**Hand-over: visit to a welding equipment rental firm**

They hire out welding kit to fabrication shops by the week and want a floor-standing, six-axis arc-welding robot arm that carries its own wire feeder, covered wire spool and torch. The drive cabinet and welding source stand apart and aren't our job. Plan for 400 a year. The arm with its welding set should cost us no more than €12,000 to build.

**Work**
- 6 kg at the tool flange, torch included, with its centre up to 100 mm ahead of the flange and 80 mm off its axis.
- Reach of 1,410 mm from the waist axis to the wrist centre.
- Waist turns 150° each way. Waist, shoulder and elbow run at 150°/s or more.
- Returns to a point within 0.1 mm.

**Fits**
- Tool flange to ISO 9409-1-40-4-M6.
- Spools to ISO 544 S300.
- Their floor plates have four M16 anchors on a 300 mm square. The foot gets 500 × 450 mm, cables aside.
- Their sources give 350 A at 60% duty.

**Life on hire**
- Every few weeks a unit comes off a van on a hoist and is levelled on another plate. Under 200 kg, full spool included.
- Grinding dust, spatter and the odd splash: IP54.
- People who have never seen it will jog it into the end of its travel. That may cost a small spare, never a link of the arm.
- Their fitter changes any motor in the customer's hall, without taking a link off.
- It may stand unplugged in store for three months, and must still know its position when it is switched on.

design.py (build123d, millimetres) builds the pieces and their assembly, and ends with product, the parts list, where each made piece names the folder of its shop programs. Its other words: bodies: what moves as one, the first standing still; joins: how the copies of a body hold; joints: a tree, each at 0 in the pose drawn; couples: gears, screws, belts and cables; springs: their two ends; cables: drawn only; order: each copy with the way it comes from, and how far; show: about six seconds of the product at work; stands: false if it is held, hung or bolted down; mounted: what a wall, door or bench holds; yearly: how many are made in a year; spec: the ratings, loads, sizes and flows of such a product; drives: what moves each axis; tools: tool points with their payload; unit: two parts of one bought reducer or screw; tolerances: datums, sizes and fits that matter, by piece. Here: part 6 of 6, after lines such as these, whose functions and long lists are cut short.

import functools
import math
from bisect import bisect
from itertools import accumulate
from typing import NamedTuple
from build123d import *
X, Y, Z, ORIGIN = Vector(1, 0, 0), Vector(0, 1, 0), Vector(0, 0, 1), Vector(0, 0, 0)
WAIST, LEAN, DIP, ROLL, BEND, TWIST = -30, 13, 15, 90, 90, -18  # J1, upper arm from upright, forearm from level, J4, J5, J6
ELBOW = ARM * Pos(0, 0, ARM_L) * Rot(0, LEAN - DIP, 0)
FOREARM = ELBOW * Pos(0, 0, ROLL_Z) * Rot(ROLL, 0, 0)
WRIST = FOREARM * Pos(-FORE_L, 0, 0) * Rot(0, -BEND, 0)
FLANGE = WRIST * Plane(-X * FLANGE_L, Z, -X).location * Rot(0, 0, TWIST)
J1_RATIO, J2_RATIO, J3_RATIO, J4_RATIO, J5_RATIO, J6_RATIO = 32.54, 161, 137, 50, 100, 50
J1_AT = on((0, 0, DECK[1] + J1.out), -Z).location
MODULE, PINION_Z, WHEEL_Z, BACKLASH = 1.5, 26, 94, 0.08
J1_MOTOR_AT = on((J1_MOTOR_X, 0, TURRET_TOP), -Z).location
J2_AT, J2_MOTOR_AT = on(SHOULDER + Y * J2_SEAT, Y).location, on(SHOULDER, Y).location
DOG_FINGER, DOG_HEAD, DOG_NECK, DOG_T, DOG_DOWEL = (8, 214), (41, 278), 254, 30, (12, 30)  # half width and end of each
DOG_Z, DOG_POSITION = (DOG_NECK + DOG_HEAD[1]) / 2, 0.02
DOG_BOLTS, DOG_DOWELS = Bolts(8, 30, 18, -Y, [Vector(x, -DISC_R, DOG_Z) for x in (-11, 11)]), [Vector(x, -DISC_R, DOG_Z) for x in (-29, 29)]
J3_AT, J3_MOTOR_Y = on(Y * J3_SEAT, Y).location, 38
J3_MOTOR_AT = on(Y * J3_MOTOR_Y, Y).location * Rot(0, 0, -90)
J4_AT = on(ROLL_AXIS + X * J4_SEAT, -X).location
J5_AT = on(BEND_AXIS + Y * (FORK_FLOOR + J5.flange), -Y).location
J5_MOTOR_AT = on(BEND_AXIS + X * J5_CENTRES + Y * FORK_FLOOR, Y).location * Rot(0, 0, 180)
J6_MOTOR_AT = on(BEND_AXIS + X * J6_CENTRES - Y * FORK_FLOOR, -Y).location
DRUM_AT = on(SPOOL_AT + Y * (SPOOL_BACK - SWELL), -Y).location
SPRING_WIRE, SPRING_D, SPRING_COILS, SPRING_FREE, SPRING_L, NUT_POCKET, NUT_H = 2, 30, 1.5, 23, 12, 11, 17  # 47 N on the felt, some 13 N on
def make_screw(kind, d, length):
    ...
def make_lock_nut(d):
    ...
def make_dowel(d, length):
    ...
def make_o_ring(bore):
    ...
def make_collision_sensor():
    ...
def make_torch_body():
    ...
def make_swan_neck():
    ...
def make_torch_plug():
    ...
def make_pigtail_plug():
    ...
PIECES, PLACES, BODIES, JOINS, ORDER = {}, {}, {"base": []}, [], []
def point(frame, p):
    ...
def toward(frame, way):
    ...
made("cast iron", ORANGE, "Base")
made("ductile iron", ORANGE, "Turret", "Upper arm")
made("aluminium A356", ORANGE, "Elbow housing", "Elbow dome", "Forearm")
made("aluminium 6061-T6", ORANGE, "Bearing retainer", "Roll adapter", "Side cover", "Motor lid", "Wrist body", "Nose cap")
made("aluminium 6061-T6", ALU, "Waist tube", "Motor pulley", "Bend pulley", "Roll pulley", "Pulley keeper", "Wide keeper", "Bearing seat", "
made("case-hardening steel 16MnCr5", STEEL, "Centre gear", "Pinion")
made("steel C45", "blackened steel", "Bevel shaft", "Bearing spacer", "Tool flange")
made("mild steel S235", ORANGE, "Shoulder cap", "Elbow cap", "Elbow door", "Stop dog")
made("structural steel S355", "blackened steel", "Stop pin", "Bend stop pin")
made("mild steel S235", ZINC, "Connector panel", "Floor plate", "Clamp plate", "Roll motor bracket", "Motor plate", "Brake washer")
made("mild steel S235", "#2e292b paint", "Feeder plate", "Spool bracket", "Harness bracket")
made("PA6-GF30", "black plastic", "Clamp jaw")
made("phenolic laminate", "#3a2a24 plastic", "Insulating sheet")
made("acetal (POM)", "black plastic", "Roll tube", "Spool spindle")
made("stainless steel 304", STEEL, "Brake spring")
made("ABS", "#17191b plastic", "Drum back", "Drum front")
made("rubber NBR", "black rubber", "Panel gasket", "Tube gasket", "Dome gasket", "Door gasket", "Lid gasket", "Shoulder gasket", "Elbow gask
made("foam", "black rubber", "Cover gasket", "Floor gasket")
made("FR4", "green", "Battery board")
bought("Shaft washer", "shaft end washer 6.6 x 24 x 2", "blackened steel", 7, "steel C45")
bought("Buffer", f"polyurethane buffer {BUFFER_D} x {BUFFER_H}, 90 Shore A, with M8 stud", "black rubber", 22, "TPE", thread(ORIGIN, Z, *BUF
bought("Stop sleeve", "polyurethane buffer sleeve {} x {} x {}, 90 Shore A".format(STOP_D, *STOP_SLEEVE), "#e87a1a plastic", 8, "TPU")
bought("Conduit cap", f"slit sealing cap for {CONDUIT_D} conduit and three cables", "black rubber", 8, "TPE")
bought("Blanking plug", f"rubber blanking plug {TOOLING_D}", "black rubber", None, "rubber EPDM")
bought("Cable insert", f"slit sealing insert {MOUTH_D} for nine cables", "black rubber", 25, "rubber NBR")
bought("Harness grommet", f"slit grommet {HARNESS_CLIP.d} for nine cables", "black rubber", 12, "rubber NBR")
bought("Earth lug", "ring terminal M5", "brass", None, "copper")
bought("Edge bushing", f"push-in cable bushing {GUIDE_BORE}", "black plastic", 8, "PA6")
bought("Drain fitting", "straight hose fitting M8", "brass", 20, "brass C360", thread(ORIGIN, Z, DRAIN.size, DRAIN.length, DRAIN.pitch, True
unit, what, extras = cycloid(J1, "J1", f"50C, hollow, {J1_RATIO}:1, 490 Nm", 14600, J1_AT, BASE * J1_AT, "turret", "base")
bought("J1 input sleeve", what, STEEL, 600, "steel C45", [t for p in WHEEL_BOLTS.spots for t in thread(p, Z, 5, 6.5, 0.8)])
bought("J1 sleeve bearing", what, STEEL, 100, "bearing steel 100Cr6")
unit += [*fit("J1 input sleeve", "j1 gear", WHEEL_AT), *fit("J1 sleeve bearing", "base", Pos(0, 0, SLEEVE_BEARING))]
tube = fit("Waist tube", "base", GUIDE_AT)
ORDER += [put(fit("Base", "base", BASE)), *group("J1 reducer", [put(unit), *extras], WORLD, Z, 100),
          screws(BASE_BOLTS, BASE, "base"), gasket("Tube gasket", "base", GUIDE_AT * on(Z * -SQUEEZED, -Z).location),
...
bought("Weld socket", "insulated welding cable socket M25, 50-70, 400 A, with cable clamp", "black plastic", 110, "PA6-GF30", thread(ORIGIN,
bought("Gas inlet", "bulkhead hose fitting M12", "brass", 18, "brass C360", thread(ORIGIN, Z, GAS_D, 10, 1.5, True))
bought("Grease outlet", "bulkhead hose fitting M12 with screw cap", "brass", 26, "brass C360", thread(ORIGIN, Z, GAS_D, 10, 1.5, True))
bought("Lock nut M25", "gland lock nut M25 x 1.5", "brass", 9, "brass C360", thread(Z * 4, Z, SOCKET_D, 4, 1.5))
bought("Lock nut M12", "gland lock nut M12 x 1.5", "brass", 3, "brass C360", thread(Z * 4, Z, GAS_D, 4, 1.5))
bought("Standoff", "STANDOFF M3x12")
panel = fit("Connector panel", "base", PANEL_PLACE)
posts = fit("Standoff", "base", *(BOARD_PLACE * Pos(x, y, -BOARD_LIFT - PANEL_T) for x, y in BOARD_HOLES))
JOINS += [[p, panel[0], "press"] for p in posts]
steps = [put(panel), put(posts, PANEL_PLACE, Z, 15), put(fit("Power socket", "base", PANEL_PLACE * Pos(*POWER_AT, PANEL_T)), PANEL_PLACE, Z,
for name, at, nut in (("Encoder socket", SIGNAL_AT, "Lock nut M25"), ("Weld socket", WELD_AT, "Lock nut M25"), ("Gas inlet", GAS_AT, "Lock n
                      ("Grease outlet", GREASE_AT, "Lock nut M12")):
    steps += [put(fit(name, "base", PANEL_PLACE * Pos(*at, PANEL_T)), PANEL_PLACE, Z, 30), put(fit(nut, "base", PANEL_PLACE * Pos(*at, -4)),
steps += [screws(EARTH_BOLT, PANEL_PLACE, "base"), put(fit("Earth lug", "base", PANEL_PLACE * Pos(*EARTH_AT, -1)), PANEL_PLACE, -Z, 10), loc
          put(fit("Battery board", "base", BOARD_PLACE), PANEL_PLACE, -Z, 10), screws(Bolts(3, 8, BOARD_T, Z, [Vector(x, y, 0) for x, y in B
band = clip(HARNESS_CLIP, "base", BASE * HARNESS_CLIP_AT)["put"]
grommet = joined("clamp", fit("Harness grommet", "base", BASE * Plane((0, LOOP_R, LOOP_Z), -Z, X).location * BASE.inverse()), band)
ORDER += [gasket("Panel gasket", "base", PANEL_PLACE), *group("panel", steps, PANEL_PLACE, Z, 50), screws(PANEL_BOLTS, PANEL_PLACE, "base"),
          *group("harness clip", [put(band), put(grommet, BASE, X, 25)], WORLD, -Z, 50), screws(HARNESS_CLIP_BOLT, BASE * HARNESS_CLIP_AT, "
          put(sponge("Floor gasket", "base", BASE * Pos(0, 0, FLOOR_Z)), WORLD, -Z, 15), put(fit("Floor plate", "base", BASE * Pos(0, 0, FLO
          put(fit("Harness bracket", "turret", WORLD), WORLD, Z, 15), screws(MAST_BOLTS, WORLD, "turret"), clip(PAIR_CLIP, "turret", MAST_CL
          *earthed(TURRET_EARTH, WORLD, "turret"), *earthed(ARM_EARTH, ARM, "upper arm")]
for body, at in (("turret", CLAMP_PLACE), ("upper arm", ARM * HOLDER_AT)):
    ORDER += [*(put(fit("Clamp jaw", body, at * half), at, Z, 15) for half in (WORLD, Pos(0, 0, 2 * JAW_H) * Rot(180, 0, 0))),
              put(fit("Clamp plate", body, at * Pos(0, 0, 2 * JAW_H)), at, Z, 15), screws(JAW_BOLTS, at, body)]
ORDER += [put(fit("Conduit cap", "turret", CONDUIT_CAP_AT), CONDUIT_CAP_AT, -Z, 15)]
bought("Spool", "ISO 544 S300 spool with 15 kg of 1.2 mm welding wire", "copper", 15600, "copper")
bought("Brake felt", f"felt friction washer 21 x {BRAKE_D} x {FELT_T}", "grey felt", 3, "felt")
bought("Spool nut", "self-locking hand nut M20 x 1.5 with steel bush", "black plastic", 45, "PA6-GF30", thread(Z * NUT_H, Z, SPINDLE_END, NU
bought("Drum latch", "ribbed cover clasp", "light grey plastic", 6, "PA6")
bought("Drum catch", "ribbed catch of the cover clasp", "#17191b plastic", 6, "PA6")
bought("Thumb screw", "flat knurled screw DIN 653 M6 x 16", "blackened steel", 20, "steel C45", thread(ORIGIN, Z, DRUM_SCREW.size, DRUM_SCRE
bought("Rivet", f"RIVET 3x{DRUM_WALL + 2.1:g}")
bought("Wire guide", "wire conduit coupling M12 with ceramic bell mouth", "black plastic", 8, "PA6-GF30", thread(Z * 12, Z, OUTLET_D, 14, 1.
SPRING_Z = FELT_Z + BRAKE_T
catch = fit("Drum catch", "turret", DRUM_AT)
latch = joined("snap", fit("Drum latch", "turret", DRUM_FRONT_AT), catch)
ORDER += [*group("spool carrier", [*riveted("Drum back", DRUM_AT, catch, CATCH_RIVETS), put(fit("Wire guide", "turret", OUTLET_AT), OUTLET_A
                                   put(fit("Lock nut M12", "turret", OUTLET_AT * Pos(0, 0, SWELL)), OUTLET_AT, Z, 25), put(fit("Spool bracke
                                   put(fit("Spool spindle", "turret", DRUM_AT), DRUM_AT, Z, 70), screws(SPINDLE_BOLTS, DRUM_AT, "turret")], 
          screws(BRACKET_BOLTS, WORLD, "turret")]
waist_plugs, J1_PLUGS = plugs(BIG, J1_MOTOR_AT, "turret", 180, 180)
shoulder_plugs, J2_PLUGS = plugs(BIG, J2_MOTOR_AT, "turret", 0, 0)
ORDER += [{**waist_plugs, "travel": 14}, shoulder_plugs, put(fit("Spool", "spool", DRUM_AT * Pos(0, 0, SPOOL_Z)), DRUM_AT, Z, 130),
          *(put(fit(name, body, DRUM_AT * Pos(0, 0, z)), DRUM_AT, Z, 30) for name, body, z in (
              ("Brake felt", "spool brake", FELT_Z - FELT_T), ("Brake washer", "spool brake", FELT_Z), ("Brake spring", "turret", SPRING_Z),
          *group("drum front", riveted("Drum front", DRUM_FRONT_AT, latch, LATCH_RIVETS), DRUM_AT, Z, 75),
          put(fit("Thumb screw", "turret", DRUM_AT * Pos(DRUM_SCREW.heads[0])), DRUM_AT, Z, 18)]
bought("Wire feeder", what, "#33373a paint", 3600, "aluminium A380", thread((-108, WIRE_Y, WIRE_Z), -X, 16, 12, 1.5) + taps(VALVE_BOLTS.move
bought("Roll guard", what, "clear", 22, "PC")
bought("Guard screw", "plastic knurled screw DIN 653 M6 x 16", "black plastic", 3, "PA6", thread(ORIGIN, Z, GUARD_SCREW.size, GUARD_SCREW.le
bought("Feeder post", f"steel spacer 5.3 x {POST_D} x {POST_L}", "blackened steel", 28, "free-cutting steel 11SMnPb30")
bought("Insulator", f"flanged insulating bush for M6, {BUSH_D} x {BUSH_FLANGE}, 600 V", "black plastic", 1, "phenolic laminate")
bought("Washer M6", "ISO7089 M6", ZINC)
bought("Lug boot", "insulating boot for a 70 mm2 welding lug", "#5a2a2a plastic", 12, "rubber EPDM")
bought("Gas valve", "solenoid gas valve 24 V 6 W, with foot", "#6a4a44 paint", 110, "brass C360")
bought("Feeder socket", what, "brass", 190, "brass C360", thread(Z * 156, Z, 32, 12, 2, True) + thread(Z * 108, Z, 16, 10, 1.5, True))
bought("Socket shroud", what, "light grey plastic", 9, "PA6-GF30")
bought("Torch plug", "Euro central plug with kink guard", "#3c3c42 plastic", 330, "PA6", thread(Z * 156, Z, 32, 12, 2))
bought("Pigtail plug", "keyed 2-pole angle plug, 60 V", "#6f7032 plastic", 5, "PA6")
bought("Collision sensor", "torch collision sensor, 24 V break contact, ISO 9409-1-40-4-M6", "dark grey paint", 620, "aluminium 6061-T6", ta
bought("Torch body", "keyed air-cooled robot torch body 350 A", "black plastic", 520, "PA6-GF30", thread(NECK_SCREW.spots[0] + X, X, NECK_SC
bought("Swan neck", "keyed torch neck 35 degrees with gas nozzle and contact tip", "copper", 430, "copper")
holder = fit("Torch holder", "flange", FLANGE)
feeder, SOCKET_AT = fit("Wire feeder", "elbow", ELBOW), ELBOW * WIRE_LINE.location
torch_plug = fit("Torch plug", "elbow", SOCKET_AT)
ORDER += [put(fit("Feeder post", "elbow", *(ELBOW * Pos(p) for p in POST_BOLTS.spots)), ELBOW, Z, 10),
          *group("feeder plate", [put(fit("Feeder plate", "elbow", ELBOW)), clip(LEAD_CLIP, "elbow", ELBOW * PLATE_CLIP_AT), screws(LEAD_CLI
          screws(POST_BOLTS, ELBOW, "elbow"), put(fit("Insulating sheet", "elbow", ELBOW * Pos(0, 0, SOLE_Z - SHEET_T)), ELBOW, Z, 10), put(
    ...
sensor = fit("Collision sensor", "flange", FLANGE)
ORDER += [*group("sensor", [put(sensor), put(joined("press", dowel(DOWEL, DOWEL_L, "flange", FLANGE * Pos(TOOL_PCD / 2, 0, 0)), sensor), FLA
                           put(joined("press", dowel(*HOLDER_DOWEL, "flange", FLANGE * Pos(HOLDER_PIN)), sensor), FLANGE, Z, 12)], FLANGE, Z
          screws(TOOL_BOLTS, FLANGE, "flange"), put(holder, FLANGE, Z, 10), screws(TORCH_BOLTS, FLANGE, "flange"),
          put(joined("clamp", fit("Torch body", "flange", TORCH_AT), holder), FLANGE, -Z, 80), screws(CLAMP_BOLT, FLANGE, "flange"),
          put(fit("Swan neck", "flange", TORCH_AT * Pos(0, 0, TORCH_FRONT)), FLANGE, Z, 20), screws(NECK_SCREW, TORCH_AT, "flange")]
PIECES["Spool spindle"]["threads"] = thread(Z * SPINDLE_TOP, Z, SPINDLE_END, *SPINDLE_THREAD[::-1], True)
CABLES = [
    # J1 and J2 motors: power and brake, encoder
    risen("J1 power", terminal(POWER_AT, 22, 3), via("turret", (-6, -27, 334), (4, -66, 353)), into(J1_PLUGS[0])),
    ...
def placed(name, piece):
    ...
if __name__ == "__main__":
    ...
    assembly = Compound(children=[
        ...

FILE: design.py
        *placed("Torch plug", make_torch_plug()),  # Torch plug
        *placed("Pigtail plug", make_pigtail_plug()),  # Pigtail plug
        *placed("Collision sensor", make_collision_sensor()),  # Collision sensor
        *placed("Torch body", make_torch_body()),  # Torch body
        *placed("Swan neck", make_swan_neck()),  # Swan neck
        *placed("Button screw M3x6", make_screw("ISO7380", 3, 6)),  # Button screw M3x6
        *placed("Button screw M4x10", make_screw("ISO7380", 4, 10)),  # Button screw M4x10
        *placed("Button screw M5x12", make_screw("ISO7380", 5, 12)),  # Button screw M5x12
        *placed("Button screw M6x16", make_screw("ISO7380", 6, 16)),  # Button screw M6x16
        *placed("Dowel 3x10", make_dowel(3, 10)),  # Dowel 3x10
        *placed("Dowel 4x10", make_dowel(4, 10)),  # Dowel 4x10
        *placed("Dowel 4x12", make_dowel(4, 12)),  # Dowel 4x12
        *placed("Dowel 5x12", make_dowel(5, 12)),  # Dowel 5x12
        *placed("Dowel 6x16", make_dowel(6, 16)),  # Dowel 6x16
        *placed("Dowel 12x30", make_dowel(12, 30)),  # Dowel 12x30
        *placed("Flat screw M3x8", make_screw("ISO10642", 3, 8)),  # Flat screw M3x8
        *placed("Flat screw M3x10", make_screw("ISO10642", 3, 10)),  # Flat screw M3x10
        *placed("Flat screw M5x35", make_screw("ISO10642", 5, 35)),  # Flat screw M5x35
        *placed("Nut M5", make_lock_nut(5)),  # Nut M5
        *placed("Nut M6", make_lock_nut(6)),  # Nut M6
        *placed("O ring 47", make_o_ring(47)),  # O ring 47
        *placed("O ring 67", make_o_ring(67)),  # O ring 67
        *placed("O ring 73", make_o_ring(73)),  # O ring 73
        *placed("O ring 81", make_o_ring(81)),  # O ring 81
        *placed("O ring 100", make_o_ring(100)),  # O ring 100
        *placed("O ring 110", make_o_ring(110)),  # O ring 110
        *placed("O ring 149", make_o_ring(149)),  # O ring 149
        *placed("O ring 173", make_o_ring(173)),  # O ring 173
        *placed("Screw M3x8", make_screw("ISO4762", 3, 8)),  # Screw M3x8
        *placed("Screw M3x10", make_screw("ISO4762", 3, 10)),  # Screw M3x10
        *placed("Screw M3x12", make_screw("ISO4762", 3, 12)),  # Screw M3x12
        *placed("Screw M3x40", make_screw("ISO4762", 3, 40)),  # Screw M3x40
        *placed("Screw M4x8", make_screw("ISO4762", 4, 8)),  # Screw M4x8
        *placed("Screw M4x10", make_screw("ISO4762", 4, 10)),  # Screw M4x10
        *placed("Screw M4x12", make_screw("ISO4762", 4, 12)),  # Screw M4x12
        *placed("Screw M4x16", make_screw("ISO4762", 4, 16)),  # Screw M4x16
        *placed("Screw M4x20", make_screw("ISO4762", 4, 20)),  # Screw M4x20
        *placed("Screw M5x8", make_screw("ISO4762", 5, 8)),  # Screw M5x8
        *placed("Screw M5x12", make_screw("ISO4762", 5, 12)),  # Screw M5x12
        *placed("Screw M5x16", make_screw("ISO4762", 5, 16)),  # Screw M5x16
        *placed("Screw M5x20", make_screw("ISO4762", 5, 20)),  # Screw M5x20
        *placed("Screw M5x30", make_screw("ISO4762", 5, 30)),  # Screw M5x30
        *placed("Screw M6x12", make_screw("ISO4762", 6, 12)),  # Screw M6x12
        *placed("Screw M6x16", make_screw("ISO4762", 6, 16)),  # Screw M6x16
        *placed("Screw M6x20", make_screw("ISO4762", 6, 20)),  # Screw M6x20
        *placed("Screw M6x25", make_screw("ISO4762", 6, 25)),  # Screw M6x25
        *placed("Screw M6x30", make_screw("ISO4762", 6, 30)),  # Screw M6x30
        *placed("Screw M6x35", make_screw("ISO4762", 6, 35)),  # Screw M6x35
        *placed("Screw M6x50", make_screw("ISO4762", 6, 50)),  # Screw M6x50
        *placed("Screw M8x20", make_screw("ISO4762", 8, 20)),  # Screw M8x20
        *placed("Screw M8x25", make_screw("ISO4762", 8, 25)),  # Screw M8x25
        *placed("Screw M8x30", make_screw("ISO4762", 8, 30)),  # Screw M8x30
        *placed("Screw M8x35", make_screw("ISO4762", 8, 35)),  # Screw M8x35
        *placed("Screw M10x35", make_screw("ISO4762", 10, 35)),  # Screw M10x35
        *placed("Screw M10x60", make_screw("ISO4762", 10, 60)),  # Screw M10x60
        *placed("Set screw M3x4", make_screw("ISO4026", 3, 4)),  # Set screw M3x4
        *placed("Set screw M4x6", make_screw("ISO4026", 4, 6)),  # Set screw M4x6
        *placed("Set screw M5x8", make_screw("ISO4026", 5, 8)),  # Set screw M5x8
        *placed("Set screw M6x6", make_screw("ISO4026", 6, 6)),  # Set screw M6x6
    ])


def hinge(name, parent, child, frame, axis, span=None, **more):
    return {"name": name, "type": "hinge", "on": parent, "moves": child, "at": list(frame.position), "axis": list(toward(frame, axis)), **({"range": span} if span else {}), **more}


product = {
    "name": "Six-axis arc-welding robot",
    "yearly": 400,
    "pieces": PIECES,
    "bodies": BODIES,
    "joins": JOINS,
    "joints": [
        hinge("j1", "base", "turret", J1_AT, -Z, [-165 - WAIST, 165 - WAIST]),
        hinge("j2", "turret", "upper arm", J2_AT, Z, [LEAN - 135, LEAN + 75]),
        hinge("j3", "upper arm", "elbow", ELBOW * J3_AT, Z, [DIP - LEAN - 70, DIP - LEAN + 170]),
        hinge("j4", "elbow", "forearm", ELBOW * J4_AT, -Z, [-165 - ROLL, 165 - ROLL]),
        hinge("j5", "forearm", "wrist", WRIST, Y, [BEND - 130, BEND + 130]),
        hinge("j6", "wrist", "flange", TWIST_AT, Z, [-160 - TWIST, 160 - TWIST]),
        hinge("j1 gear", "turret", "j1 gear", J1_AT, -Z),
        hinge("j1 rotor", "turret", "j1 rotor", J1_MOTOR_AT, -Z),
        hinge("j2 rotor", "turret", "j2 rotor", J2_MOTOR_AT, Z),
        hinge("j3 rotor", "elbow", "j3 rotor", ELBOW * J3_MOTOR_AT, Z),
        hinge("j4 input", "elbow", "j4 input", ELBOW * J4_AT, -Z),
        hinge("j4 rotor", "elbow", "j4 rotor", ROLL_MOTOR, -Z),
        hinge("j5 input", "forearm", "j5 input", FOREARM * J5_AT, -Z),
        hinge("j5 rotor", "forearm", "j5 rotor", FOREARM * J5_MOTOR_AT, Z),
        hinge("j6 input", "wrist", "j6 input", TWIST_AT, Z),
        hinge("j6 shaft", "wrist", "j6 shaft", SHAFT_AT, Z),
        hinge("j6 rotor", "forearm", "j6 rotor", FOREARM * J6_MOTOR_AT, -Z),
        hinge("spool", "turret", "spool", DRUM_AT, Z, holds_by=["Brake felt-1", "Spool-1"]),
        {**hinge("spool brake", "turret", "spool brake", DRUM_AT, Z, [0, SPRING_L - NUT_POCKET]), "type": "slide"},
    ],
    "couples": [
        {"follows": "j1 gear", "drive": "j1", "ratio": -J1_RATIO, "between": ["J1 input sleeve-1", "J1 carrier-1"], "unit": True},
        {"follows": "j1 rotor", "drive": "j1 gear", "ratio": -WHEEL_Z / PINION_Z, "between": ["Pinion-1", "Centre gear-1"]},
        {"follows": "j2 rotor", "drive": "j2", "ratio": J2_RATIO, "between": ["J2 input gear-1", "J2 carrier-1"], "unit": True},
        {"follows": "j3 rotor", "drive": "j3", "ratio": -J3_RATIO, "between": ["J3 input gear-1", "J3 carrier-1"], "unit": True},
        {"follows": "j4 input", "drive": "j4", "ratio": -J4_RATIO, "between": ["J4 wave generator-1", "J4 flexspline-1"], "unit": True},
        {"follows": "j4 rotor", "drive": "j4 input", "between": ["Motor pulley-1", "Roll pulley-1"], "belt": "Roll belt-1"},
        {"follows": "j5 input", "drive": "j5", "ratio": -J5_RATIO, "between": ["J5 wave generator-1", "J5 flexspline-1"], "unit": True},
        {"follows": "j5 rotor", "drive": "j5 input", "between": ["Bend pulley-3", "Bend pulley-1"], "belt": "Bend belt-1"},
        {"follows": "j6 input", "drive": "j6", "ratio": -J6_RATIO, "between": ["J6 wave generator-1", "J6 flexspline-1"], "unit": True},
        {"follows": "j6 shaft", "drive": "j6 input", "ratio": 1, "between": ["Mitre gear-1", "Mitre gear-2"]},
        # The J6 belt passes J5, so J5 turns the shaft too; the controller cancels that, and the couple leaves it out
        {"follows": "j6 rotor", "drive": "j6 shaft", "between": ["Bend pulley-4", "Bend pulley-2"], "belt": "Twist belt-1"},
    ],
    # Rated torque is motor x ratio x 0.8, and no more than the reducer's rating; peak is the reducer's starting torque.
    "drives": [
        {"joint": "j1", "by": ["Large stator-1", "Large rotor-1"], "rated": 445, "peak": 1200, "speed": 175, "brake": True},
        {"joint": "j2", "by": ["Large stator-2", "Large rotor-2"], "rated": 600, "peak": 1500, "speed": 175, "brake": True},
        {"joint": "j3", "by": ["Medium stator-1", "Medium rotor-1"], "rated": 245, "peak": 610, "speed": 185, "brake": True},
        {"joint": "j4", "by": ["Roll stator-1", "Roll rotor-1"], "rated": 38, "peak": 98, "speed": 330, "brake": True},
        {"joint": "j5", "by": ["Wrist stator-1", "Wrist rotor-1"], "rated": 16, "peak": 37, "speed": 360, "brake": True},
        {"joint": "j6", "by": ["Wrist stator-2", "Wrist rotor-2"], "rated": 7, "peak": 23, "speed": 600, "brake": True, "with": "j5"},
    ],
    "springs": [{"copy": "Brake spring-1", "from": ["spool brake", list(point(DRUM_AT, Z * SPRING_Z))], "to": ["turret", list(point(DRUM_AT, Z * (SPRING_Z + SPRING_L)))]}],
    "tools": [{"on": "Tool flange-1", "at": list(FLANGE.position), "payload_kg": 6}],
    # Both dowels of the stop dog carry load, and a spare must fit any turret: each pair of holes is made in one set-up, to a close position.
    "tolerances": {name: {"features": [{"at": list(p + way * DOG_DOWEL[1] / 4), "size": "H7", "position": DOG_POSITION} for p in DOG_DOWELS]} for name, way in (("Turret", Y), ("Stop dog", -Y))},
    "cables": CABLES,
    "order": ORDER,

    "show": [
        {"move": {"j1": -30, "j2": 10, "j3": 14, "j4": -60, "j5": 20, "j6": 18}, "seconds": 1.1},
        {"move": {"j1": -30, "j2": -22, "j3": 4, "j4": -90, "j5": 35, "j6": -12}, "seconds": 1},
        {"move": {"j1": 25, "j2": -22, "j3": 4, "j4": -90, "j5": 35, "j6": 43, "spool": 200}, "seconds": 2, "steady": True},
        {"move": {"j1": 25, "j2": -10, "j3": -12, "j4": -185, "j5": 10, "j6": 18, "spool": 260}, "seconds": 1},
        {"move": {"j1": 0, "j2": 0, "j3": 0, "j4": 0, "j5": 0, "j6": 0}, "seconds": 1.3},
    ],
    "stands": False,
    "mounted": ["Base-1"],
    "spec": {"grams": 145000 + 27000, "ip": 54, "mates": [["Tool flange-1", "PCD 40"], ["Base-1", "holes 300"]]},
}
